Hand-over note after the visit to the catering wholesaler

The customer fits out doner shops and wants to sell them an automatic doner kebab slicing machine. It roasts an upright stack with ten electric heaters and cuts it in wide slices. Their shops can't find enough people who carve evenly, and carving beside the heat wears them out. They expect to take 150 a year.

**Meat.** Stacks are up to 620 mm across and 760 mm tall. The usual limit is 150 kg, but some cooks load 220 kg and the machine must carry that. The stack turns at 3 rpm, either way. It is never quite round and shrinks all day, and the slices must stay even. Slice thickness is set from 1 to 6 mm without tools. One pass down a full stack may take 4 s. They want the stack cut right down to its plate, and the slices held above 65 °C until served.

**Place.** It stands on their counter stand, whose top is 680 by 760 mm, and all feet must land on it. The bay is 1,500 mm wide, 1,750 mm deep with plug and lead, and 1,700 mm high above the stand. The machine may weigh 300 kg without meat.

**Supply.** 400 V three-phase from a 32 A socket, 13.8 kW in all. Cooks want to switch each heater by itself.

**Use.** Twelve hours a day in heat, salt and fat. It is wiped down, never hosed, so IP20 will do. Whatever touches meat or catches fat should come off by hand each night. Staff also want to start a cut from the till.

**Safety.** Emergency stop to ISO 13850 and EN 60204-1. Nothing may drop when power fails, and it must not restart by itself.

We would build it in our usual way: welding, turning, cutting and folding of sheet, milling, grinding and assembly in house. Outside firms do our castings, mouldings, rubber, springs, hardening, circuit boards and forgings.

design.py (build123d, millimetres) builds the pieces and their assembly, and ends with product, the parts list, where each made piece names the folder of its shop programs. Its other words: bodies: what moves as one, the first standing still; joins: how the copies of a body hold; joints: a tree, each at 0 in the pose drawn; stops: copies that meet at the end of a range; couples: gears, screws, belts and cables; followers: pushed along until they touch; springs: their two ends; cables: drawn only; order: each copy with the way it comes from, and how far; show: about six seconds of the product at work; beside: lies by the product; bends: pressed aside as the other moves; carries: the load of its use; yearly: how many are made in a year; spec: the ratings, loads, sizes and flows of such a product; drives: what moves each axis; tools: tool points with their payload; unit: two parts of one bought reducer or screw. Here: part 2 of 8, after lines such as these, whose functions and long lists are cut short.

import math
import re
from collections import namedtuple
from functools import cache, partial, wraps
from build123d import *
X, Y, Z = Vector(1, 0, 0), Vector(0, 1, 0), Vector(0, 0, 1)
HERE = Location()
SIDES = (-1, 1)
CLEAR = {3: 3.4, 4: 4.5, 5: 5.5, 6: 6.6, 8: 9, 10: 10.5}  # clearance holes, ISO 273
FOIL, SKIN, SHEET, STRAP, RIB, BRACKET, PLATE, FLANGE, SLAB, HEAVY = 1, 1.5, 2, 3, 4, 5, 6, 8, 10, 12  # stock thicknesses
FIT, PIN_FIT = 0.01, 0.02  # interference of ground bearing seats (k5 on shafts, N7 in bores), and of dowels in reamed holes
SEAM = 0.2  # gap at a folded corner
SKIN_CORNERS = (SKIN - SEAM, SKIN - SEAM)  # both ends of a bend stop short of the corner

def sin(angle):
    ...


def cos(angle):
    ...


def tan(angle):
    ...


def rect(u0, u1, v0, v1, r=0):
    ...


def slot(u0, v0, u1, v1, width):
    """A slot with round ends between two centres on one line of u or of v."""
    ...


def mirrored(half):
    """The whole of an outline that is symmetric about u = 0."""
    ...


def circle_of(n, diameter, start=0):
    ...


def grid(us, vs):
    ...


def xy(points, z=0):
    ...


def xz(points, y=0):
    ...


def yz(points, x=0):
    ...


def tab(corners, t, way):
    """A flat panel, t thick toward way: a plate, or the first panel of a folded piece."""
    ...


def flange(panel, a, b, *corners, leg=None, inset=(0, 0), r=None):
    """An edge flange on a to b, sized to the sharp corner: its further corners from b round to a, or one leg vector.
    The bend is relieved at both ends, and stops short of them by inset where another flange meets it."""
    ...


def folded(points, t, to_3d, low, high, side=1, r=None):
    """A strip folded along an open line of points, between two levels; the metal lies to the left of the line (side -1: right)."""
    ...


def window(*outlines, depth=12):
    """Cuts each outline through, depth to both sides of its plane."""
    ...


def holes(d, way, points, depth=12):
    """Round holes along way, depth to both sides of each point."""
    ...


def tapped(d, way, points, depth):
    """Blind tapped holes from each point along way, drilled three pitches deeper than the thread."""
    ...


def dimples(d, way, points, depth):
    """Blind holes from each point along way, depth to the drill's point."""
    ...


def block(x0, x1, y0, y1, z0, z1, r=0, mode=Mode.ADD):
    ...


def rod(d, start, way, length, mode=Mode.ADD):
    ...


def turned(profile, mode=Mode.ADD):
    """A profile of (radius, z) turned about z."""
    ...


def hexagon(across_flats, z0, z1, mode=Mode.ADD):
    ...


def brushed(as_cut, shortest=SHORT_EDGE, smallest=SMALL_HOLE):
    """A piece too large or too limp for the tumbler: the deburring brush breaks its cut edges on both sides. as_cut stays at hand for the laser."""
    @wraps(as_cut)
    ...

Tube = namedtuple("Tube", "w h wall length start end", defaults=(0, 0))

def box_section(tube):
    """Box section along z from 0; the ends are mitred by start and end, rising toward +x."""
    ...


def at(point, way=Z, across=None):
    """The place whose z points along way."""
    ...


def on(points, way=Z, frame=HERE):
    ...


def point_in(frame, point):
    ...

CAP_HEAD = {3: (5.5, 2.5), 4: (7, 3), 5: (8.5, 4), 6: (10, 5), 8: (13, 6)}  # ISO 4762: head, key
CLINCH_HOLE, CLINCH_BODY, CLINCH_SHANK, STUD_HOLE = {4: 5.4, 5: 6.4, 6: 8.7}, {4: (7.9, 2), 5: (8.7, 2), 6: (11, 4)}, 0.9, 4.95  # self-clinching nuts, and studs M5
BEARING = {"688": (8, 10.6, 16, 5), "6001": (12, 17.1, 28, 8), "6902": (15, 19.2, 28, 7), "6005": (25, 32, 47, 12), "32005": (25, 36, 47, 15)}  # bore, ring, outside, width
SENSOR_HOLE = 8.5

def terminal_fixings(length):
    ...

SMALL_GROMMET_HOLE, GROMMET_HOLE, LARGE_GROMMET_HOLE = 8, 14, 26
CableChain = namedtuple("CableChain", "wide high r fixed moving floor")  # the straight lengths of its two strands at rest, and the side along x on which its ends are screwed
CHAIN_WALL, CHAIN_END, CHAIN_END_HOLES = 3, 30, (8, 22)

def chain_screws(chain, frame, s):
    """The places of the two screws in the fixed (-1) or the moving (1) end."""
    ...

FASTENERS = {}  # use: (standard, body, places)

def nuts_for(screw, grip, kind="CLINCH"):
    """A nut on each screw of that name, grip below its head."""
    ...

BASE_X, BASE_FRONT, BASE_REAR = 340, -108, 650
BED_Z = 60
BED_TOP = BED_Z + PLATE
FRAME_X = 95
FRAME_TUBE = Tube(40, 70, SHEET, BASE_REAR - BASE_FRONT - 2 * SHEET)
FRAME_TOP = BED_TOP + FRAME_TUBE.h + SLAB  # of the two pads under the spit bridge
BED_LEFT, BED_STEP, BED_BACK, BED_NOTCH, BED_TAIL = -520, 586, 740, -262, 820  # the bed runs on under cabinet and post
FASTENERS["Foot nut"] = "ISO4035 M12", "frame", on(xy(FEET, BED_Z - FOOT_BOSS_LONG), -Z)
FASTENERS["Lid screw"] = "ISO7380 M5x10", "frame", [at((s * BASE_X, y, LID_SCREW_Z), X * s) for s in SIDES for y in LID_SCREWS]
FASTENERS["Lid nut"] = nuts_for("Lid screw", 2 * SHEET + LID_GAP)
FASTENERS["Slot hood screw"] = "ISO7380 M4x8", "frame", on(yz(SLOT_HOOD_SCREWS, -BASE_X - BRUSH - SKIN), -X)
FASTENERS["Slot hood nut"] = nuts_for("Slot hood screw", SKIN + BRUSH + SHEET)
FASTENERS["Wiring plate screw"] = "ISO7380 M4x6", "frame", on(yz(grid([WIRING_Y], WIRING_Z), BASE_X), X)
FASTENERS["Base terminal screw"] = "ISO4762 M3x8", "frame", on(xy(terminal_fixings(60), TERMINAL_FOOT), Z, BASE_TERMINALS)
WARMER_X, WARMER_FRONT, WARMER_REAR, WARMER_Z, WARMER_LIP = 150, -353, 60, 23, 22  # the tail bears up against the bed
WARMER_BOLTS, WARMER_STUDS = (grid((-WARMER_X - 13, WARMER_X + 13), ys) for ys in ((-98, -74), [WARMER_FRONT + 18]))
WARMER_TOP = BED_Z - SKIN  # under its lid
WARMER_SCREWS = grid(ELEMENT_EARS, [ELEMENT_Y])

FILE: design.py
FASTENERS["Warmer bolt"] = "ISO7380 M6x10", "frame", on(xy(WARMER_BOLTS, WARMER_TOP - SHEET), -Z)
FASTENERS["Warmer lid stud"] = "STUD M5x10", "frame", on(xy(WARMER_STUDS, BED_Z), -Z)
FASTENERS["Warmer lid nut"] = "ISO4032 M5", "frame", on(xy(WARMER_STUDS, WARMER_TOP - SHEET), -Z)
FASTENERS["Warmer element screw"] = "ISO4762 M5x12", "frame", on(xy(WARMER_SCREWS, WARMER_Z + SHEET + FOIL + 3))
FASTENERS["Warmer element nut"] = "ISO4032 M5", "frame", on(xy(WARMER_SCREWS, WARMER_Z), -Z)

# ---------------------------------------------------------------- spit

BRIDGE_BOLT_Y = 42
BRIDGE_TOP = FRAME_TOP + SLAB
WORM_BOLTS = circle_of(4, 75, 45)  # size 40 worm reducer
WORM_HIGH, WORM_BORE, WORM_HUB, WORM_WHEEL, WORM_OFFSET = 71, 18, 30, 60, 40
HOUSING_HIGH, HOUSING_D, HOUSING_FLANGE = 66, 60, 90
THRUST_Z, RADIAL_Z = BRIDGE_TOP + 40, BRIDGE_TOP
SEAL_Z = BRIDGE_TOP + HOUSING_HIGH - 7
SPINDLE_Z, SPINDLE_COLLAR = FRAME_TOP - WORM_HIGH + 6, 30
KEY_W, KEY_DEEP, KEY_LONG, KEY_Z = 6, 3.5, 40, FRAME_TOP - 56  # DIN 6885 A 6 x 6 x 40
HEAD_Z, HEAD_D, HEAD_TOP, HEAD_BORE, HEAD_SEAT = 223, 50, 254, 20, 17
PIN_Z = HEAD_Z + 6  # on the dry side of the head's seal
CAP_THICK, CAP_SPIGOT, CAP_DEEP = 7, 18, 13
CAP_SCREW_DOWN, CAP_SCREW_TIP = 6.5, 5  # two set screws reach into the spigot as far as this radius, and carry the torque in shear
DRIVE_BALL, CENTRE_BALL, BALL_CIRCLE = 10, 8, 32
CAP_TOP = HEAD_TOP + CAP_THICK
CENTRE_BALL_Z = CAP_TOP + 2
BALL_POCKET, BALL_POCKET_DEEP, BALL_LIP = DRIVE_BALL + 0.1, 6.5, 9.7  # the drive balls go in from below, and a lip keeps them in
RELEASE_POCKET, RELEASE_DEEP = 11.5, 3.9  # the drive balls sink just clear of the cup, and ride up the drilled cone when the cap is turned back
CAP_NOTCH, CAP_NOTCH_DEEP = 4, 2.5  # for a hook wrench, which reaches the cap's rim below the cup
CENTRE_BALL_HOLE = CENTRE_BALL - 0.05  # still tight after hardening
BALL_SEAT = CENTRE_BALL / 2 / sin(59)  # from the centre ball's middle to the tip of the drilled cone on which it bears all round
CUP_D, CUP_Z, CUP_TOP = 58, 256, 426
SPIT_SQUARE, SPIT_TOP, POINT_D, POINT_TOP = 14, 1284, 12, 1345
POINT_PLAY = 0.2  # turned off the point, so that the socket's 12 H7 bush drops on by hand
SPIT = Rot(0, 0, -8)
MEAT_PLATE_Z, LARGE_PLATE, SMALL_PLATE = CUP_TOP + FLANGE, 440, 320


def make_spit_bridge():
    with BuildPart() as part:
        tab(xy(rect(-FRAME_X - 16, FRAME_X + 16, -56, 56, 6)), SLAB, Z)
        holes(40, Z, [(0, 0, 0)])
        holes(CLEAR[6], Z, xy([*WORM_BOLTS, *grid((-FRAME_X, FRAME_X), (-BRIDGE_BOLT_Y, BRIDGE_BOLT_Y))]))
    return part.part


def make_spindle_housing():
    seat, thrust = (BEARING["6005"][2] - FIT) / 2, THRUST_Z - BRIDGE_TOP
    with BuildPart() as part:
        turned([(seat + 0.5, 0), (HOUSING_FLANGE / 2, 0), (HOUSING_FLANGE / 2, 8), (HOUSING_D / 2, 8), (HOUSING_D / 2, HOUSING_HIGH - 1), (HOUSING_D / 2 - 1, HOUSING_HIGH),
                (seat + 0.5, HOUSING_HIGH), (seat, HOUSING_HIGH - 0.5), (seat, thrust), (20.5, thrust), (20.5, 12), (seat, 12), (seat, 0.5)])
        holes(CLEAR[6], Z, xy(WORM_BOLTS))
    return part.part


def make_spindle():
    end, seat, stub, shoulder, top = WORM_BORE / 2 - 0.01, (BEARING["6005"][0] + FIT) / 2, HEAD_BORE / 2 - 0.02, THRUST_Z + BEARING["32005"][3], HEAD_Z + HEAD_SEAT - 0.5
    with BuildPart() as part:
        turned([(0, SPINDLE_Z), (end - 1, SPINDLE_Z), (end, SPINDLE_Z + 1), (end, FRAME_TOP + 3), (seat - 1, FRAME_TOP + 3), (seat, FRAME_TOP + 4), (seat, shoulder),
                (SPINDLE_COLLAR / 2, shoulder), (SPINDLE_COLLAR / 2, HEAD_Z - 1), (SPINDLE_COLLAR / 2 - 0.5, HEAD_Z), (stub, HEAD_Z), (stub, top - 0.5), (stub - 0.5, top), (0, top)])
        window(yz(slot(0, KEY_Z + KEY_W / 2, 0, KEY_Z + KEY_LONG - KEY_W / 2, KEY_W), WORM_BORE / 2), depth=KEY_DEEP)
        holes(6 - PIN_FIT, Y, [(0, 0, PIN_Z)])
    return part.part


def make_spindle_key():
    with BuildPart() as part:
        tab(yz(slot(0, KEY_W / 2, 0, KEY_LONG - KEY_W / 2, KEY_W)), KEY_W, X)
    return part.part


def make_spit_gearmotor():  # worm reducer with its NEMA 23 stepper; z = 0 is the mounting face
    middle = -WORM_HIGH / 2
    with BuildPart() as part:
        block(-50, 70, -50, 50, -WORM_HIGH + 6, -6, 14)
        rod(88, (0, 0, 0), -Z, WORM_HIGH)
        rod(52, (WORM_OFFSET, 48, middle), Y, 22)
        tab(xz(rect(WORM_OFFSET - 28.5, WORM_OFFSET + 28.5, middle - 28.5, middle + 28.5, 5), 70), 88, Y)
        holes(WORM_HUB + 0.1, Z, [(0, 0, 0)], WORM_HIGH)
        holes(WORM_WHEEL + 1, Z, [(0, 0, middle)], 10.05)
        holes(6, Z, xy(WORM_BOLTS), 14)
    return part.part


def make_worm_wheel_hub():
    with BuildPart() as part:
        turned(rect(WORM_BORE / 2, WORM_HUB / 2, -WORM_HIGH, 0))
        turned(rect(WORM_HUB / 2, WORM_WHEEL / 2, -WORM_HIGH / 2 - 10, -WORM_HIGH / 2 + 10))
        block(0, WORM_BORE / 2 + 2.8, -KEY_W / 2, KEY_W / 2, -WORM_HIGH, 0, mode=Mode.SUBTRACT)
    return part.part


def make_drive_head():
    high, r = HEAD_TOP - HEAD_Z, HEAD_D / 2
    with BuildPart() as part:
        turned([(HEAD_BORE / 2 + 0.5, 0), (r - 1, 0), (r, 1), (r, high - 0.5), (r - 0.5, high), (CAP_SPIGOT / 2 + 0.5, high), (CAP_SPIGOT / 2, high - 0.5),
                (CAP_SPIGOT / 2, HEAD_SEAT), (HEAD_BORE / 2, HEAD_SEAT), (HEAD_BORE / 2, 0.5)])
        holes(6.1, Y, [(0, 0, PIN_Z - HEAD_Z)], r)
        holes(6, X, [(0, 0, high - CAP_SCREW_DOWN)], r)
        dimples(RELEASE_POCKET, -Z, xy(circle_of(2, BALL_CIRCLE, 90), high), RELEASE_DEEP)  # the balls sink into these pockets when the cap is turned
    return part.part


def make_head_seal():  # V-ring VA-50: it turns with the drive head, slings the fat off and bears on the lid, which is z = 0
    r = HEAD_D / 2 - 0.6
    with BuildPart() as part:
        turned([(r, 2.5), (r + 4.9, -0.2), (r + 5.5, 0.6), (r + 2.5, 2.7), (r + 4.5, 3), (r + 4.5, 7), (r, 7)])
    return part.part


def make_drive_cap():
    r, spigot, pocket, tip = HEAD_D / 2, CAP_SPIGOT / 2 - 0.1, CENTRE_BALL_HOLE / 2, CENTRE_BALL_Z - HEAD_TOP - BALL_SEAT
    with BuildPart() as part:
        turned([(0, -CAP_DEEP), (spigot - 0.5, -CAP_DEEP), (spigot, 0.5 - CAP_DEEP), (spigot, 0), (r, 0), (r, CAP_THICK - 2), (r - 2, CAP_THICK), (9, CAP_THICK), (6, CAP_THICK + 3),
                (pocket, CAP_THICK + 3), (pocket, tip + pocket / tan(59)), (0, tip)])
        holes(BALL_LIP, Z, xy(circle_of(2, BALL_CIRCLE)))
        dimples(BALL_POCKET, Z, xy(circle_of(2, BALL_CIRCLE)), BALL_POCKET_DEEP + BALL_POCKET / 2 / tan(59))
        for s in SIDES:
            window(xy(slot(s * (r - CAP_NOTCH_DEEP + CAP_NOTCH / 2), 0, s * (r + CAP_NOTCH), 0, CAP_NOTCH)), depth=CAP_THICK)
            dimples(6.1, -X * s, [(s * spigot, 0, -CAP_SCREW_DOWN)], spigot - CAP_SCREW_TIP + 1.45)
    return part.part


CUP_BORE, CUP_SKIRT, CUP_CONE = 52, 5.5, 8.5  # the hollow cone, from the cup's rim
GROOVE_ENDS, GROOVE_WIDE, GROOVE_DEEP = (12, 20), 8.8, HEAD_TOP + DRIVE_BALL + 0.6 - CUP_Z  # their edges lie close on the drive balls, and ride over them if the meat jams


def make_spit_cup():
    r, high, seat = CUP_D / 2, CUP_TOP - CUP_Z, CENTRE_BALL_Z + BALL_SEAT - CUP_Z
    with BuildPart() as part:
        turned([(CUP_BORE / 2, 0), (r - 1, 0), (r, 1), (r, high), (0, high), (0, seat), (4.25, seat - 4.25 / tan(59)), (4.25, CUP_CONE), (7, CUP_CONE), (11, CUP_SKIRT), (CUP_BORE / 2, CUP_SKIRT)])
        for s in SIDES:
            window(xy(slot(s * GROOVE_ENDS[0], 0, s * GROOVE_ENDS[1], 0, GROOVE_WIDE)), depth=GROOVE_DEEP)
    return part.part


def make_cup_flange():
    with BuildPart() as part:
        rod(220, (0, 0, 0), Z, FLANGE)
        holes(36, Z, [(0, 0, 0)])
    return part.part


def make_spit_bar():
    with BuildPart() as part:
        block(-SPIT_SQUARE / 2, SPIT_SQUARE / 2, -SPIT_SQUARE / 2, SPIT_SQUARE / 2, 0, SPIT_TOP - CUP_TOP)
        holes(5.2, Y, [(0, 0, SPIT_TOP - CUP_TOP - 9)])
    return part.part


def make_spit_point():
    r, high = (POINT_D - POINT_PLAY) / 2, POINT_TOP - SPIT_TOP
    with BuildPart() as part:
        turned([(0, 0), (SPIT_SQUARE / 2, 0), (SPIT_SQUARE / 2, 1), (r, 5), (r, high - 12), (1, high), (0, high)])
    return part.part


def meat_plate(d, mouth):
    half = SPIT_SQUARE / 2 + 0.25
    with BuildPart() as part:
        rod(d, (0, 0, 0), Z, STRAP)
        window(xy([(-half, half), (d / 2 - 30, half), (d / 2 + 1, mouth), (d / 2 + 1, -mouth), (d / 2 - 30, -half), (-half, -half)]))
        holes(7, Z, [(11 - d / 2, 0, 0)])
    return part.part


@brushed
def make_large_meat_plate():
    return meat_plate(LARGE_PLATE, 18)


@brushed
def make_small_meat_plate():
    return meat_plate(SMALL_PLATE, 10)


FASTENERS["Bridge bolt"] = "ISO4762 M6x16", "frame", on(xy(grid((-FRAME_X, FRAME_X), (-BRIDGE_BOLT_Y, BRIDGE_BOLT_Y)), BRIDGE_TOP))
FASTENERS["Housing bolt"] = "ISO4762 M6x30", "frame", on(xy(WORM_BOLTS, BRIDGE_TOP + 8))
FASTENERS["Head pin"] = "ISO2338 6x40", "spit", [SPIT * at((0, -20, PIN_Z), Y)]
FASTENERS["Cap set screw"] = "ISO4026 M6x20", "spit", [SPIT * at((s * (CAP_SCREW_TIP + 20), 0, HEAD_TOP - CAP_SCREW_DOWN), X * s) for s in SIDES]
FASTENERS["Drive ball"] = "BALL 10", "spit", on(xy(circle_of(2, BALL_CIRCLE), HEAD_TOP + DRIVE_BALL / 2), Z, SPIT)
FASTENERS["Centre ball"] = "BALL 8", "spit", on([(0, 0, CENTRE_BALL_Z)])

# ---------------------------------------------------------------- top support

SUPPORT_X, SUPPORT = -328, 50
POST_Y, POST_Z = 678, BED_TOP + FLANGE
TOP_ARM_Z, TOP_KNEE_Y, TOP_ARM_FRONT, TOP_ARM_RAKE = 1360, 238, 56, 20
POST_KNEE_Z = TOP_ARM_Z - (POST_Y - TOP_KNEE_Y)
POST = Tube(SUPPORT, SUPPORT, SHEET, POST_KNEE_Z - POST_Z, 0, 22.5)
DIAGONAL = Tube(SUPPORT, SUPPORT, SHEET, (POST_Y - TOP_KNEE_Y) / cos(45), -22.5, 22.5)
TOP_ARM = Tube(SUPPORT, SUPPORT, SHEET, TOP_KNEE_Y - TOP_ARM_FRONT, -22.5, TOP_ARM_RAKE)
POST_BOLTS = [(-280, 668), (-280, 724), (-338, 724)]
PAD_Z = TOP_ARM_Z + SUPPORT / 2
LINK_Z = PAD_Z + SLAB
LINK_STUDS = grid((SUPPORT_X - 21, SUPPORT_X + 21), (62, 118))
BUSH_D, BUSH_Z, BUSH_TOP, SOCKET_D, SOCKET_Z, SOCKET_TOP, LOCK_Z = 28, 1369, 1426, 18, 1320, 1443, 1382
POINT_BUSH = (15, 16)  # outside and length


def make_post():
    with BuildPart() as part:
        box_section(POST)
    return part.part


def make_diagonal():
    with BuildPart() as part:
        box_section(DIAGONAL)
    return part.part


def make_top_arm():
    with BuildPart() as part:
        box_section(TOP_ARM)
    return part.part


def make_top_arm_cap():
    half = SUPPORT / 2 / cos(TOP_ARM_RAKE) - 0.5
    with BuildPart() as part:
        tab(xy(rect(-half, half, -SUPPORT / 2, SUPPORT / 2, 4)), SHEET, Z)
    return part.part


def make_post_foot():
    with BuildPart() as part:
        tab(xy(rect(SUPPORT_X - SUPPORT / 2 + 0.5, BED_NOTCH - 4, BASE_REAR + 1, BED_BACK - 2, 3)), FLANGE, Z)
        holes(CLEAR[8], Z, xy(POST_BOLTS))
    return part.part


def make_link_pad():
    with BuildPart() as part:
        tab(xy(rect(SUPPORT_X - 33, SUPPORT_X + 33, 47, 134, 3)), SLAB, Z)
        holes(8, Z, xy(LINK_STUDS))
    return part.part


@brushed
def make_top_link():
    left = SUPPORT_X - 37
    with BuildPart() as part:
        tab(xy([(left, 42, 4), (-285, 42), (-45, -18), (-20, -38, 6), (30, -38, 10), (30, 42, 10), (-55, 42), (-290, 138), (left, 138, 4)]), PLATE, Z)
        holes(CLEAR[8], Z, xy(LINK_STUDS))
        holes(BUSH_D + 0.2, Z, [(0, 0, 0)])
    return part.part


def make_link_strap():
    ends = [y for _, y in LINK_STUDS[:2]]
    with BuildPart() as part:
        tab(xy(slot(0, ends[0], 0, ends[1], 22)), STRAP, Z)
        holes(CLEAR[8], Z, xy(grid([0], ends)))
    return part.part


def make_socket_bush():
    r, bore, high = BUSH_D / 2, SOCKET_D / 2, BUSH_TOP - BUSH_Z
    with BuildPart() as part:
        turned([(bore + 0.5, 0), (r - 1, 0), (r, 1), (r, high - 1), (r - 1, high), (bore + 0.5, high), (bore, high - 0.5), (bore, 0.5)])
        holes(5, X, [(r, 0, LOCK_Z - BUSH_Z)], 8)
    return part.part


def make_top_socket():
    r, bore, seat, high = SOCKET_D / 2 - 0.04, POINT_D / 2 + 0.5, POINT_BUSH[0] / 2, SOCKET_TOP - SOCKET_Z
    with BuildPart() as part:
        turned([(seat + 0.4, 0), (r - 0.3, 0), (r, 0.3), (r, high), (10.5, high), (15.5, high + 14), (15.5, high + 15), (14.5, high + 16), (0, high + 16),
                (0, 42 + bore / tan(59)), (bore, 42), (bore, POINT_BUSH[1]), (seat, POINT_BUSH[1]), (seat, 0.4)])
    return part.part


def make_wing_screw():  # M5
    with BuildPart() as part:
        rod(5, (0, 0, 0), Z, 24)
        rod(10, (0, 0, 22), Z, 8)
        tab(xz(mirrored([(5, 24), (16, 27, 3), (16, 39, 5), (3, 35)]), -2), 4, Y)
    return part.part


FASTENERS["Post bolt"] = "ISO4762 M8x25", "frame", on(xy(POST_BOLTS, POST_Z))
FASTENERS["Post nut"] = nuts_for("Post bolt", FLANGE + PLATE, "ISO7040")
FASTENERS["Link stud"] = "ROD M8x25", "frame", on(xy(LINK_STUDS, PAD_Z + 27))
FASTENERS["Link nut"] = "DIN1587 M8", "frame", on(xy(LINK_STUDS, LINK_Z + PLATE + STRAP))


# ---------------------------------------------------------------- approach axis, inside the base

APPROACH = 320
Guide = namedtuple("Guide", "rail_w rail_h block_w block_long high holes_x holes_y screw thread under_head")
GUIDE_20, GUIDE_15 = Guide(20, 17.5, 44, 77.5, 30, 32, 36, 5, 6, 9), Guide(15, 15, 34, 61, 28, 26, 26, 4, 5, 9.7)  # HGH20CA and HGH15CA profile rails
Pad = namedtuple("Pad", "wide thick seat shoulder")  # a bar that is welded down; both seats and shoulders of an axis are then milled in one set-up
APPROACH_PAD, LIFT_PAD = Pad(25, 6, 4, 4), Pad(18, 18, 16, 3)
RAIL_PITCH = 60
APPROACH_RAIL_X, APPROACH_RAIL_Y, APPROACH_RAIL_LONG = (-290, -160), -68, 520
APPROACH_BLOCKS = grid(APPROACH_RAIL_X, (-25, 88))
APPROACH_RAIL_Z = BED_TOP + APPROACH_PAD.seat
SEAT_WIDE, SEAT_DEEP = 50, 1  # milled under the saddle for its blocks
SADDLE_Z, SADDLE_Y = APPROACH_RAIL_Z + GUIDE_20.high - SEAT_DEEP, (-68, 130)
SADDLE_TOP = SADDLE_Z + HEAVY
CABLE_WAY_X, CABLE_WAY_Y, CABLE_WAY_HALF = (-412, -276), 31, 18  # the column's cables pass the wall side by side within the saddle's thickness
CABLE_COVER_Y = [CABLE_WAY_Y + s * (CABLE_WAY_HALF + 7) for s in SIDES]
UPPER_COVER_SCREWS, LOWER_COVER_SCREWS = grid([-324], CABLE_COVER_Y), grid((-324, CABLE_WAY_X[0]), CABLE_COVER_Y)
SCREW_X, SCREW_Z, SCREW_D, SCREW_LEAD = -225, 151, 16, 5  # ball screw 16 x 5
BUFFER_D, BUFFER_LONG, BUFFER_Z = 20, 27, SADDLE_Z + 6
SCREW_ENDS = (SADDLE_Y[0] - BUFFER_LONG, SADDLE_Y[1] + APPROACH + BUFFER_LONG)  # the inner faces of the two bearing brackets
BEARING_BOLTS, CARTRIDGE_D, CARTRIDGE_LONG = circle_of(4, 42, 45), 55, 13
BEARING_FLOAT, LOCK_NUT_LONG = 1, 15  # a lock nut holds the screw in its rear bearing; the front one floats both ways
SCREW_BRACKET_BOLTS = grid((SCREW_X - 38, SCREW_X + 38), (SCREW_ENDS[0] + 16, SCREW_ENDS[1] - 16))
NUT_Y, NUT_BOLTS = 55, circle_of(4, 38, 45)
NUT_FOOT_BOLTS = grid((SCREW_X - 30, SCREW_X + 30), [NUT_Y + 28])
NEMA_23, NEMA_23_PILOT = grid((-23.57, 23.57), (-23.57, 23.57)), 38.1
APPROACH_MOTOR_Y, COUPLING_Y, COUPLING_LONG = 542, 500, 32
COUPLING_SCREWS = grid([0], (8, COUPLING_LONG - 7))
APPROACH_MOTOR_BOLTS = grid((SCREW_X - 38, SCREW_X + 38), [APPROACH_MOTOR_Y + 20])
COUPLING_GUARD_HALF, COUPLING_GUARD_Y = 56, (SCREW_ENDS[1] + PLATE + 1, APPROACH_MOTOR_Y - BRACKET - 1)
COUPLING_GUARD_SCREWS = [(SCREW_X + s * (COUPLING_GUARD_HALF + 11), COUPLING_GUARD_Y[1] - 10) for s in SIDES]
HOME_X, HOME_Y, HOME_Z, HOME_NUT_Z = -322, SADDLE_Y[0] + 4, SADDLE_TOP + 1.5, SADDLE_TOP + 14  # the saddle passes under the sensor
FAR_X, FAR_Y = -FRAME_X - FRAME_TUBE.w / 2 - (HOME_Y - BASE_FRONT - SHEET), SADDLE_Y[1] + APPROACH - 2  # the limit toward the spit, on the same kind of bracket
BASE_CHAIN, BASE_CHAIN_X, BASE_CHAIN_Y = CableChain(44, 25, 63, APPROACH / 2, 0, -1), -47, 155
BASE_CHAIN_AT = at((BASE_CHAIN_X, BASE_CHAIN_Y, BED_TOP + BASE_CHAIN.high / 2 + BASE_CHAIN.r), -X, Z)
CHAIN_ARM_Z, CHAIN_ARM_LEG, CHAIN_ARM_SCREWS = BED_TOP + 2 * BASE_CHAIN.r, (-205, -172), grid((-197, -180), [SADDLE_Z + HEAVY / 2])


def rail_holes(length):
    count = int((length - 40) // RAIL_PITCH) + 1
    return [length / 2 + RAIL_PITCH * (k - (count - 1) / 2) for k in range(count)]


def block_holes(guide):
    return grid((-guide.holes_x / 2, guide.holes_x / 2), (-guide.holes_y / 2, guide.holes_y / 2))


APPROACH_RAIL_HOLES = grid(APPROACH_RAIL_X, [APPROACH_RAIL_Y + y for y in rail_holes(APPROACH_RAIL_LONG)])
SADDLE_HOLES = [(x + u, y + v) for x, y in APPROACH_BLOCKS for u, v in block_holes(GUIDE_20)]


def rail_section(guide, play=0):
    w, h = guide.rail_w / 2 + play, guide.rail_h
    return mirrored([(w, 0), (w, 0.35 * h), (w - 2, 0.5 * h), (w, 0.7 * h), (w, h + play)])


@cache
def make_rail(guide, length):
    with BuildPart() as part:
        tab(xz(rail_section(guide)), length, Y)
        holes(CLEAR[guide.screw], Z, xy(grid([0], rail_holes(length))), guide.rail_h)
        holes(CAP_HEAD[guide.screw][0] + 1, Z, xy(grid([0], rail_holes(length)), guide.rail_h), guide.rail_h - guide.under_head)
    return part.part


@cache
def make_rail_block(guide):
    with BuildPart() as part:
        block(-guide.block_w / 2, guide.block_w / 2, -guide.block_long / 2, guide.block_long / 2, 4.5, guide.high, 2)
        window(xz(rail_section(guide, 0.03)), depth=guide.block_long)
        holes(guide.screw, Z, xy(block_holes(guide), guide.high), guide.thread)
    return part.part


def rail_pad(guide, pad, length):
    """In the rail's frame, with the shoulder toward -x."""
    edge = -guide.rail_w / 2
    block(edge - pad.shoulder, edge - pad.shoulder + pad.wide, 0, length, -pad.seat, pad.thick - pad.seat)
    block(edge, edge + pad.wide, 0, length, 0, pad.thick, mode=Mode.SUBTRACT)


def make_approach_pad():
    with BuildPart() as part:
        rail_pad(GUIDE_20, APPROACH_PAD, APPROACH_RAIL_LONG)
        holes(CLEAR[5], Z, xy(grid([0], rail_holes(APPROACH_RAIL_LONG))))
    return part.part


def cable_way(x0, x1):
    return xy(rect(x0, x1, CABLE_WAY_Y - CABLE_WAY_HALF, CABLE_WAY_Y + CABLE_WAY_HALF, 4), 1)


@brushed
def saddle_blank():
    with BuildPart() as part:
        tab(xy(rect(COLUMN_X - COLUMN_HALF + SHEET, APPROACH_RAIL_X[1] + 24, *SADDLE_Y, 5)), HEAVY, Z)
        holes(CLEAR[5], Z, xy(SADDLE_HOLES), 15)
        holes(6, Z, xy(NUT_FOOT_BOLTS), 15)
        window(cable_way(*CABLE_WAY_X))
        holes(4, Z, xy(LOWER_COVER_SCREWS), 15)
        holes(CLEAR[8], Z, xy([(COLUMN_X + x, y) for x, y in COLUMN_BOLTS]), 15)
        tapped(5, -Y, [(x, SADDLE_Y[1], z - SADDLE_Z) for x, z in CHAIN_ARM_SCREWS], 9)
    return part.part


def make_saddle():
    with BuildPart() as part:
        add(saddle_blank())
        for x in APPROACH_RAIL_X:
            block(x - SEAT_WIDE / 2, x + SEAT_WIDE / 2, *SADDLE_Y, 0, SEAT_DEEP, mode=Mode.SUBTRACT)
    return part.part


def cable_cover(start, screws, *notch):
    end, front, rear = screws[0][0] + 7, CABLE_COVER_Y[0] - 7, CABLE_COVER_Y[1] + 7
    with BuildPart() as part:
        tab(xy([(start, front, 3), (end, front, 3), (end, rear, 3), *notch, (start, rear, 3)]), FOIL, Z)
        holes(CLEAR[4], Z, xy(screws))
    return part.part


def make_lower_cable_cover():  # shuts the saddle's cable way from below; its notch clears a column bolt
    (u, y), r, rear = max(COLUMN_BOLTS), CAP_HEAD[8][0] / 2 + 1.5, CABLE_COVER_Y[1] + 7
    x = COLUMN_X + u
    return cable_cover(CABLE_WAY_X[0] - 7, LOWER_COVER_SCREWS, (x + r, rear, 1), (x + r, y - r, 6), (x - r, y - r, 6), (x - r, rear, 1))


def make_upper_cable_cover():  # and from above, between column and wall
    return cable_cover(COLUMN_X + COLUMN_HALF - 1, UPPER_COVER_SCREWS)


def make_chain_arm():  # pulls the base's cable chain; the cables are tied down on it
    front, (left, right), half = SADDLE_Y[1], CHAIN_ARM_LEG, BASE_CHAIN.wide / 2 + 3
    with BuildPart() as part:
        table = tab(xy([(-225, front, 4), (-110, front), (BASE_CHAIN_X - half, BASE_CHAIN_Y), (BASE_CHAIN_X + half, BASE_CHAIN_Y, 4), (BASE_CHAIN_X + half, 250, 12), (-225, 250, 40)], CHAIN_ARM_Z), STRAP, -Z)
        flange(table, (left, front, CHAIN_ARM_Z), (right, front, CHAIN_ARM_Z), leg=-Z * (CHAIN_ARM_Z - SADDLE_Z))
        holes(4, Z, [screw.position for screw in chain_screws(BASE_CHAIN, BASE_CHAIN_AT, 1)])
        holes(CLEAR[5], Y, xz(CHAIN_ARM_SCREWS, front))
        holes(5.2, Z, xy([(-110, 200), (-110, 243), (-168, 155), (-213, 155)], CHAIN_ARM_Z))  # for cable ties
    return part.part


def angle_bracket(half, high, foot, t=BRACKET, r=None):
    """An upright at y = -t to 0 on a foot that runs toward +y."""
    upright = tab(xz([(-half, 0), (half, 0), (half, high, 8), (-half, high, 8)], -t), t, Y)
    flange(upright, (-half, -t, 0), (half, -t, 0), (half, foot, 0, 3), (-half, foot, 0, 3), r=r)

def make_screw_bracket():
    middle = SCREW_Z - BED_TOP
    with BuildPart() as part:
        angle_bracket(48, middle + 30, 24, PLATE, 9)
        holes(21, Y, [(0, 0, middle)])
        holes(6, Y, [(0, 0, BUFFER_Z - BED_TOP)])
        holes(5, Y, xz([(u, middle + v) for u, v in BEARING_BOLTS]))
        holes(CLEAR[6], Z, xy([(x - SCREW_X, 16) for x, _ in SCREW_BRACKET_BOLTS[::2]]))
    return part.part


def cartridge(seat, deep):
    r = CARTRIDGE_D / 2
    with BuildPart() as part:
        turned([(seat / 2 + 0.5, 0), (r, 0), (r, CARTRIDGE_LONG - 1), (r - 1, CARTRIDGE_LONG), (10.5, CARTRIDGE_LONG), (10.5, deep), (seat / 2, deep), (seat / 2, 0.5)])
        holes(CLEAR[5], Z, xy(BEARING_BOLTS), 15)
    return part.part


def make_bearing_cartridge():  # the cartridges and the nut are lined up in their clearance holes with the saddle run to each end
    return cartridge(BEARING["6001"][2] - FIT, BEARING["6001"][3])


def make_floating_cartridge():
    return cartridge(BEARING["6001"][2] + FIT, BEARING["6001"][3] + 2 * BEARING_FLOAT)


def make_nut_bracket():
    middle = SCREW_Z - SADDLE_TOP
    with BuildPart() as part:
        angle_bracket(40, middle + 26, 38)
        holes(28.4, Y, [(0, 0, middle)])
        holes(5, Y, xz([(u, middle + v) for u, v in NUT_BOLTS]))
        holes(CLEAR[6], Z, xy([(x - SCREW_X, y - NUT_Y) for x, y in NUT_FOOT_BOLTS]))
    return part.part


def make_approach_motor_bracket():
    middle = SCREW_Z - BED_TOP
    with BuildPart() as part:
        angle_bracket(48, middle + 33, 30)
        holes(NEMA_23_PILOT + 0.2, Y, [(0, 0, middle)])
        holes(5, Y, xz([(u, middle + v) for u, v in NEMA_23]))
        holes(CLEAR[5], Z, xy([(x - SCREW_X, y - APPROACH_MOTOR_Y) for x, y in APPROACH_MOTOR_BOLTS]))
    return part.part


def make_ball_screw():  # z is the machine's y
    journal, width = (BEARING["6001"][0] + FIT) / 2, BEARING["6001"][3]
    front, rear, end = SCREW_ENDS[0] + BEARING_FLOAT, SCREW_ENDS[1], COUPLING_Y + 15
    with BuildPart() as part:
        turned([(0, front - 1), (journal - 0.5, front - 1), (journal, front - 0.5), (journal, front + width), (SCREW_D / 2, front + width), (SCREW_D / 2, rear - width), (journal, rear - width),
                (journal, rear), (6, rear), (6, COUPLING_Y - 1), (5, COUPLING_Y - 1), (5, end - 0.5), (4.5, end), (0, end)])
        block(-6, 6, -6, -4.5, COUPLING_Y, end, mode=Mode.SUBTRACT)
    return part.part


def make_screw_lock_nut():  # M12 x 1; its neck reaches through the bracket to the inner ring
    with BuildPart() as part:
        rod(16, (0, 0, 0), Z, LOCK_NUT_LONG)
        hexagon(19, PLATE + 1, LOCK_NUT_LONG)
        holes(12, Z, [(0, 0, 0)], LOCK_NUT_LONG)
    return part.part


def make_ball_nut():  # SFU1605; z = 0 is the flange's seat
    with BuildPart() as part:
        turned([(SCREW_D / 2 + 0.03, -10), (24, -10), (24, 0), (14, 0), (14, 32), (SCREW_D / 2 + 0.03, 32)])
        holes(CLEAR[5], Z, xy(NUT_BOLTS))
    return part.part


def make_approach_motor():  # NEMA 23 closed-loop stepper; the shaft points to +z
    with BuildPart() as part:
        block(-28.5, 28.5, -28.5, 28.5, -5, 0, 4)
        tab(xy(mirrored([(17, -28.5), (17, -17), (28.5, -17), (28.5, 17), (17, 17), (17, 28.5)]), -70), 65, Z)
        block(-28.5, 28.5, -17, 17, -92, -70, 3)  # encoder
        rod(NEMA_23_PILOT, (0, 0, 0), Z, 1.6)
        holes(5.2, Z, xy(NEMA_23), 6)
        holes(8.06, Z, [(0, 0, 0)], 60)
    return part.part


@cache
def make_flatted_shaft(d, inside, length):
    """A motor's shaft along z with its flat toward +y."""
    with BuildPart() as part:
        turned([(0, -inside), (d / 2, -inside), (d / 2, length - 0.4), (d / 2 - 0.4, length), (0, length)])
        block(-d, d, d / 2 - 0.5, d, 4, length, mode=Mode.SUBTRACT)
    return part.part


def make_coupling():  # its sliding middle disc takes up the brackets' offset
    with BuildPart() as part:
        turned([(5, 0), (10.5, 0), (11, 0.5), (11, COUPLING_LONG - 0.5), (10.5, COUPLING_LONG), (4, COUPLING_LONG), (4, 16), (5, 16)])
        holes(5, Y, xz(COUPLING_SCREWS, -11), 9)
    return part.part


def make_coupling_guard():
    half, top = COUPLING_GUARD_HALF, SCREW_Z + 16
    with BuildPart() as part:
        folded([(SCREW_X + x, z) for x, z in ((-half - 20, BED_TOP), (-half, BED_TOP), (-half, top), (half, top), (half, BED_TOP), (half + 20, BED_TOP))], SKIN, xz, *COUPLING_GUARD_Y)
        holes(CLEAR[5], Z, xy(COUPLING_GUARD_SCREWS, BED_TOP), 4)
    return part.part


def make_home_bracket():
    root = BASE_FRONT + SHEET
    with BuildPart() as part:
        folded([(root, HOME_NUT_Z + 24), (root, HOME_NUT_Z), (HOME_Y + 11, HOME_NUT_Z)], SHEET, yz, HOME_X - 11, HOME_X + 11)
        holes(SENSOR_HOLE, Z, [(HOME_X, HOME_Y, HOME_NUT_Z)], 4)
    return part.part


ALONG_SCREW = at((SCREW_X, 0, SCREW_Z), Y, X)
CARTRIDGES = [at((SCREW_X, SCREW_ENDS[0], SCREW_Z), Y, X), at((SCREW_X, SCREW_ENDS[1], SCREW_Z), -Y, X)]
APPROACH_MOTOR = at((SCREW_X, APPROACH_MOTOR_Y, SCREW_Z), -Y, X)
SCREW_BEARINGS = [CARTRIDGES[0] * Pos(0, 0, BEARING_FLOAT), CARTRIDGES[1]]
SENSOR_BRACKETS = [HERE, at((FAR_X, FAR_Y, HOME_NUT_Z + SHEET), -Z, -Y) * Pos(-HOME_X, -HOME_Y, -HOME_NUT_Z)]
FASTENERS["Approach rail screw"] = "ISO4762 M5x18", "frame", on(xy(APPROACH_RAIL_HOLES, APPROACH_RAIL_Z + GUIDE_20.under_head))
FASTENERS["Saddle screw"] = "ISO4762 M5x16", "column", on(xy(SADDLE_HOLES, SADDLE_TOP))
FASTENERS["Cable cover screw"] = "ISO7380 M4x6", "column", [*on(xy(LOWER_COVER_SCREWS, SADDLE_Z - FOIL), -Z), *on(xy(UPPER_COVER_SCREWS, SADDLE_TOP + FOIL))]
FASTENERS["Screw bracket bolt"] = "ISO4762 M6x12", "frame", on(xy(SCREW_BRACKET_BOLTS, BED_TOP + PLATE))
FASTENERS["Cartridge screw"] = "ISO4762 M5x18", "frame", [place for frame in CARTRIDGES for place in on(xy(BEARING_BOLTS, CARTRIDGE_LONG), Z, frame)]
FASTENERS["Nut screw"] = "ISO4762 M5x16", "column", on(xy(NUT_BOLTS, NUT_Y - BRACKET - 10), -Z, ALONG_SCREW)
FASTENERS["Nut bracket bolt"] = "ISO4762 M6x16", "column", on(xy(NUT_FOOT_BOLTS, SADDLE_TOP + BRACKET))
FASTENERS["Approach motor screw"] = "ISO4762 M5x10", "frame", on(xy(NEMA_23, -5), -Z, APPROACH_MOTOR)
FASTENERS["Motor bracket bolt"] = "ISO4762 M5x12", "frame", on(xy(APPROACH_MOTOR_BOLTS, BED_TOP + BRACKET))
FASTENERS["Coupling screw"] = "ISO4026 M5x6", "ball screw", on([(SCREW_X, COUPLING_Y + y, SCREW_Z + top) for (_, y), top in zip(COUPLING_SCREWS, (10.5, 9.5))])
FASTENERS["Coupling guard screw"] = "ISO7380 M5x8", "frame", on(xy(COUPLING_GUARD_SCREWS, BED_TOP + SKIN))
FASTENERS["Home sensor nut"] = "ISO4035 M8x1", "frame", [at((HOME_X, HOME_Y, HOME_NUT_Z + SHEET)), at((HOME_X, HOME_Y, HOME_NUT_Z), -Z)]
FASTENERS["Far sensor nut"] = "ISO4035 M8x1", "frame", [at((FAR_X, FAR_Y, HOME_NUT_Z + SHEET)), at((FAR_X, FAR_Y, HOME_NUT_Z), -Z)]
FASTENERS["Chain arm screw"] = "ISO7380 M5x10", "column", on(xz(CHAIN_ARM_SCREWS, SADDLE_Y[1] + STRAP), Y)
FASTENERS["Base chain screw"] = "ISO7380 M4x8", "frame", chain_screws(BASE_CHAIN, BASE_CHAIN_AT, -1)
FASTENERS["Base chain end screw"] = "ISO7380 M4x6", "column", chain_screws(BASE_CHAIN, BASE_CHAIN_AT, 1)

# ---------------------------------------------------------------- column and lift axis; x from the column's middle

COLUMN_X, COLUMN_HALF, COLUMN_FRONT, COLUMN_REAR, COLUMN_TOP, COLUMN_CHAMFER = -430, 66, -100, 145, 1312, 16
COLUMN = Pos(COLUMN_X, 0, 0)
LIFT_UP, LIFT_DOWN = 90, 760
SLOT_OUT, SLOT_IN, SLOT_DEEP = 36, 15.5, 22
SPINE_Y, SPINE_HALF, SPINE_DEEP = -10, COLUMN_HALF - SHEET, 90
SPINE_Z = (SADDLE_TOP + SLAB, COLUMN_TOP - SLAB)
COLUMN_BOLTS = grid((-42, 42), (-48, 60))
LIFT_RAIL_X, LIFT_RAIL_Z, LIFT_RAIL_LONG = 46, 186, 1020
LIFT_RAIL_HOLES = grid((-LIFT_RAIL_X, LIFT_RAIL_X), [LIFT_RAIL_Z + z for z in rail_holes(LIFT_RAIL_LONG)])
LIFT_RAIL_Y = SPINE_Y - LIFT_PAD.seat
CARRIAGE_Y, CARRIAGE_Z = LIFT_RAIL_Y - GUIDE_15.high, (950, 1110)
LIFT_BLOCKS = grid((-LIFT_RAIL_X, LIFT_RAIL_X), (CARRIAGE_Z[0] + 30, CARRIAGE_Z[1] - 30))
CARRIAGE_HOLES = [(x + u, z + v) for x, z in LIFT_BLOCKS for u, v in block_holes(GUIDE_15)]
CLAMP_LONG, CLAMP_WIDE, CLAMP_THICK = 110, 42, 20  # the belt clamp holds each end of the belt by eleven teeth
BELT_X, BELT_Y, BELT_WIDE, BELT_THICK = 6, CARRIAGE_Y + CLAMP_WIDE / 2, 25, 1.5  # AT5; the thickness is that of its back
PULLEY_TEETH, BELT_PITCH, PULLEY_Z = 22, 5, (152, 1252)
PULLEY_R = PULLEY_TEETH * BELT_PITCH / (2 * math.pi) - BELT_THICK / 2
GEARBOX_BOLTS = circle_of(4, 52, 45)
HEAD_LEAD_X, HEAD_LEAD_Z, FAN_LEAD = -21.5, 1030, (-26, 1290)
CABLE_PLATE_X, CABLE_PLATE_Z, CABLE_SLOT = -27, (960, 1066), 18  # this plate carries the head's cables through the spine
LIFT_CHAIN_X, LIFT_CHAIN_Y, LIFT_CHAIN_Z = -12, 22, CABLE_PLATE_Z[0] + (LIFT_UP - LIFT_DOWN) / 2  # its moving strand, and its fixed end at mid stroke
LIFT_CHAIN = CableChain(26, 20, 55, LIFT_UP / 2, LIFT_DOWN / 2, 1)
LIFT_CHAIN_AT = at((LIFT_CHAIN_X, LIFT_CHAIN_Y + LIFT_CHAIN.r, LIFT_CHAIN_Z - LIFT_CHAIN.fixed), -X, -Y)
LIFT_SENSORS, LIFT_SENSOR_LONG = grid([12], (CARRIAGE_Z[0] - LIFT_DOWN + 14, CARRIAGE_Z[1] + LIFT_UP - 14)), 60
STOP_PIN_D, STOP_PIN_LONG = 16, 52
LIFT_STOPS = [(BELT_X, CARRIAGE_Z[0] - LIFT_DOWN - STOP_PIN_D / 2), (BELT_X, CARRIAGE_Z[1] + LIFT_UP + STOP_PIN_D / 2)]
PANEL_Y = (20, 60)
PANEL_SCREWS = {-1: grid(PANEL_Y, (150, 1272)), 1: grid(PANEL_Y, [1272])}
PANEL_STUDS = grid(PANEL_Y, [300])  # flush in the right side, which faces the base; their nuts are reached with the back off
BACK_SCREWS = grid((-54, 54), (150, 650, 1140))
CAP_SCREWS = [*grid((-48, 48), (30, 128)), *grid((-50, 50), (-62,))]
CAP_BOLTS = grid((-15, 15), [-41])
COWL_SCREWS = grid((-46, -21, 21, 46), (-84,))
COWL_HALF, COWL_FRONT, COWL_Z = 36, -145, 1206
FAN_Z, FAN_HOLES = COWL_Z + 35, grid((-25, 25), (-25, 25))
COLUMN_TERMINALS = COLUMN * at((SHEET - COLUMN_HALF + RIB, 52, 800), X, Z)
COLUMN_EARTH = at((30, SPINE_Y + RIB, 880), Y, -Z)
RISER_X, RISER_Y = 28, 108  # the cables come up through the foot and go on behind the spine, clear of the cable chain
LEAD_TUBE, LEAD_TUBE_X, LEAD_TUBE_Z = Tube(10, 10, SKIN, 360), 14, 300  # keeps the lower sensor's lead out of the cable chain's lane


def make_spine():
    with BuildPart() as part:
        folded([(-SPINE_HALF, SPINE_Y + SPINE_DEEP), (-SPINE_HALF, SPINE_Y), (SPINE_HALF, SPINE_Y), (SPINE_HALF, SPINE_Y + SPINE_DEEP)], RIB, xy, *SPINE_Z)
        holes(40.2, Y, [(BELT_X, SPINE_Y, PULLEY_Z[1])])
        holes(CLEAR[5], Y, xz([(BELT_X + u, PULLEY_Z[1] + v) for u, v in GEARBOX_BOLTS], SPINE_Y))
        holes(SENSOR_HOLE, Y, xz(LIFT_SENSORS, SPINE_Y))
        holes(8.2, Y, xz(LIFT_STOPS, SPINE_Y))
        holes(GROMMET_HOLE, Y, xz([FAN_LEAD], SPINE_Y))
        holes(STUD_HOLE, Y, [COLUMN_EARTH.position])
        holes(12.5, Y, [(BELT_CLAMP.position.X, SPINE_Y, CLAMP_Z + z) for _, z in BELT_CLAMP_SCREWS])  # the way to the belt clamp's screws
        window(xz(slot(BELT_X, PULLEY_Z[0] - 5, BELT_X, PULLEY_Z[0] + 8, 8.4), SPINE_Y),
               xz(rect(CABLE_PLATE_X - 3, CABLE_PLATE_X - 3 + CABLE_SLOT, CABLE_PLATE_Z[0] - LIFT_DOWN - 6, CABLE_PLATE_Z[1] + LIFT_UP + 6, 4), SPINE_Y))
        holes(4, X, [p for s in SIDES for p in yz(PANEL_SCREWS[s], s * SPINE_HALF)], 6)
        holes(CLEAR[5], X, yz(PANEL_STUDS, SPINE_HALF), 6)
        holes(3, X, [point_in(COLUMN.inverse() * COLUMN_TERMINALS, (*p, 0)) for p in terminal_fixings(80)], 6)
    return part.part


def column_end_plate():
    half, front = SPINE_HALF - 0.5, COLUMN_FRONT + SHEET
    tab(xy(mirrored([(11, front), (11, front + SLOT_DEEP + 2), (half - 6, front + SLOT_DEEP + 2), (half, front + SLOT_DEEP + 8), (half, COLUMN_REAR - 4, 4)])), SLAB, Z)
    tapped(4, Y, [(0, front, SLAB / 2)], 8)


def make_column_foot():
    with BuildPart() as part:
        column_end_plate()
        holes(8, Z, xy(COLUMN_BOLTS))
        window(cable_way(CABLE_WAY_X[0] - COLUMN_X, SPINE_HALF - 2 * RIB))
    return part.part


def make_column_head():
    with BuildPart() as part:
        column_end_plate()
        holes(5, Z, xy(CAP_SCREWS + CAP_BOLTS))
    return part.part


def make_rail_pad():
    with BuildPart() as part:
        rail_pad(GUIDE_15, LIFT_PAD, LIFT_RAIL_LONG)
        tapped(4, -Z, xy(grid([0], rail_holes(LIFT_RAIL_LONG))), 8)
    return part.part


def make_chain_anchor():  # holds the fixed end of the lift's cable chain
    x, y = RIB - SPINE_HALF, LIFT_CHAIN_Y + 2 * LIFT_CHAIN.r - LIFT_CHAIN.high / 2
    with BuildPart() as part:
        folded([(x, SPINE_Y + SPINE_DEEP - 25), (x, y), (LIFT_CHAIN_X + LIFT_CHAIN.wide / 2, y)], STRAP, xy, LIFT_CHAIN_Z, LIFT_CHAIN_Z + CHAIN_END, side=-1)
        holes(4, Y, [screw.position for screw in chain_screws(LIFT_CHAIN, LIFT_CHAIN_AT, -1)])
    return part.part


def make_lead_tube():
    with BuildPart() as part:
        box_section(LEAD_TUBE)
    return part.part


def make_lead_bush():  # z = 0 is the tube's end
    inside, collar = LEAD_TUBE.w / 2 - LEAD_TUBE.wall + 0.15, LEAD_TUBE.w / 2 - 0.5
    with BuildPart() as part:
        tab(xy(rect(-collar, collar, -collar, collar, 2)), 2, Z)
        tab(xy(rect(-inside, inside, -inside, inside, 1.6)), 8, -Z)
        holes(4.5, Z, [(0, 0, 0)], 10)
    return part.part


def column_side(s):
    line = [(SLOT_OUT, COLUMN_FRONT + SLOT_DEEP), (SLOT_OUT, COLUMN_FRONT), (COLUMN_HALF - COLUMN_CHAMFER, COLUMN_FRONT), (COLUMN_HALF, COLUMN_FRONT + COLUMN_CHAMFER),
            (COLUMN_HALF, COLUMN_REAR), (COLUMN_HALF - 22, COLUMN_REAR)]
    folded([(s * x, y) for x, y in line], SHEET, xy, SADDLE_TOP + 2, COLUMN_TOP, side=s)
    holes(CLEAR[4], X, yz(PANEL_SCREWS[s], s * COLUMN_HALF), 4)
    holes(CLINCH_HOLE[4], Y, xz([p for p in BACK_SCREWS if p[0] * s > 0], COLUMN_REAR), 4)


@brushed
def make_column_left_side():
    with BuildPart() as part:
        column_side(-1)
    return part.part


def make_column_right_side():
    with BuildPart() as part:
        column_side(1)
        holes(STUD_HOLE, X, yz(PANEL_STUDS, COLUMN_HALF), 4)
    return part.part


@brushed
def make_slot_cover():
    with BuildPart() as part:
        face = tab(xz(rect(-SLOT_IN, SLOT_IN, SADDLE_TOP - 6, COLUMN_TOP), COLUMN_FRONT), SHEET, Y)
        for s in SIDES:
            flange(face, (s * SLOT_IN, COLUMN_FRONT, SADDLE_TOP - 6), (s * SLOT_IN, COLUMN_FRONT, COLUMN_TOP), leg=Y * SLOT_DEEP)
        holes(CLEAR[4], Y, xz(grid([0], (SADDLE_TOP + SLAB / 2, COLUMN_TOP - SLAB / 2)), COLUMN_FRONT), 3)
    return part.part


def make_slot_lining():
    with BuildPart() as part:
        tab(yz(rect(COLUMN_FRONT + 4, COLUMN_FRONT + SLOT_DEEP + 1, SPINE_Z[0], SPINE_Z[1])), FOIL, X)
    return part.part


MOTOR_COWL_Z, MOTOR_COWL_OUT, MOTOR_COWL_HALF = 1200, 35, 62  # leaves an arm's room to the cabinet's top edge


@brushed
def make_column_back():
    with BuildPart() as part:
        tab(xz(rect(-SPINE_HALF, SPINE_HALF, SADDLE_TOP + 2, COLUMN_TOP), COLUMN_REAR), SKIN, Y)
        window(xz(rect(-43, 43, PULLEY_Z[1] - 46, PULLEY_Z[1] + 46, 6), COLUMN_REAR))
        holes(CLEAR[4], Y, xz(BACK_SCREWS, COLUMN_REAR))
    return part.part


def make_motor_cowl():
    root, rear, half = COLUMN_REAR + SKIN, COLUMN_REAR + MOTOR_COWL_OUT, MOTOR_COWL_HALF
    eave, inset = COLUMN_TOP - MOTOR_COWL_OUT, SKIN + SEAM
    with BuildPart() as part:
        back = tab(xz(rect(-half, half, MOTOR_COWL_Z, eave), rear), SKIN, -Y)
        flange(back, (inset - half, rear, eave), (half - inset, rear, eave), (half - inset, root + 1, COLUMN_TOP), (inset - half, root + 1, COLUMN_TOP), inset=SKIN_CORNERS)
        for s in SIDES:
            x = s * half
            flange(back, (x, rear, MOTOR_COWL_Z), (x, rear, eave - 2), (x, root, COLUMN_TOP - 2), (x, root, MOTOR_COWL_Z), inset=(0, 1))
    return part.part


def make_column_cap():
    with BuildPart() as part:
        tab(xy(mirrored([(COLUMN_HALF - COLUMN_CHAMFER + 1, COLUMN_FRONT), (COLUMN_HALF + 0.5, COLUMN_FRONT + COLUMN_CHAMFER), (COLUMN_HALF + 0.5, COLUMN_REAR + SKIN, 2)])), SHEET, Z)
        holes(CLEAR[5], Z, xy(CAP_SCREWS + CAP_BOLTS))
        holes(CLINCH_HOLE[4], Z, xy(COWL_SCREWS))
    return part.part


def make_fan_cowl():
    top, eave, root, inset = COLUMN_TOP + SHEET + SKIN, COLUMN_TOP - 25, COLUMN_FRONT - 3, SKIN + SEAM
    half = COWL_HALF - inset
    with BuildPart() as part:
        front = tab(xz(rect(-COWL_HALF, COWL_HALF, COWL_Z, eave), COWL_FRONT), SKIN, Y)
        roof = flange(front, (-half, COWL_FRONT, eave), (half, COWL_FRONT, eave), (half, root, top), (-half, root, top), inset=SKIN_CORNERS)
        flange(roof, (-half, root, top), (half, root, top), *xy([(half, root + 6), (54, root + 12, 3), (54, root + 28, 3), (-54, root + 28, 3), (-54, root + 12, 3), (-half, root + 6)], top))
        for s in SIDES:
            x = s * COWL_HALF
            flange(front, (x, COWL_FRONT, COWL_Z), (x, COWL_FRONT, eave - 2), (x, COLUMN_FRONT - 0.5, top - 2), (x, COLUMN_FRONT - 0.5, COWL_Z), inset=(0, 1))
        holes(CLEAR[4], Z, xy(COWL_SCREWS, top), 4)
        holes(CLEAR[4], Y, xz([(u, FAN_Z + v) for u, v in FAN_HOLES[::2]], COWL_FRONT), 4)
    return part.part
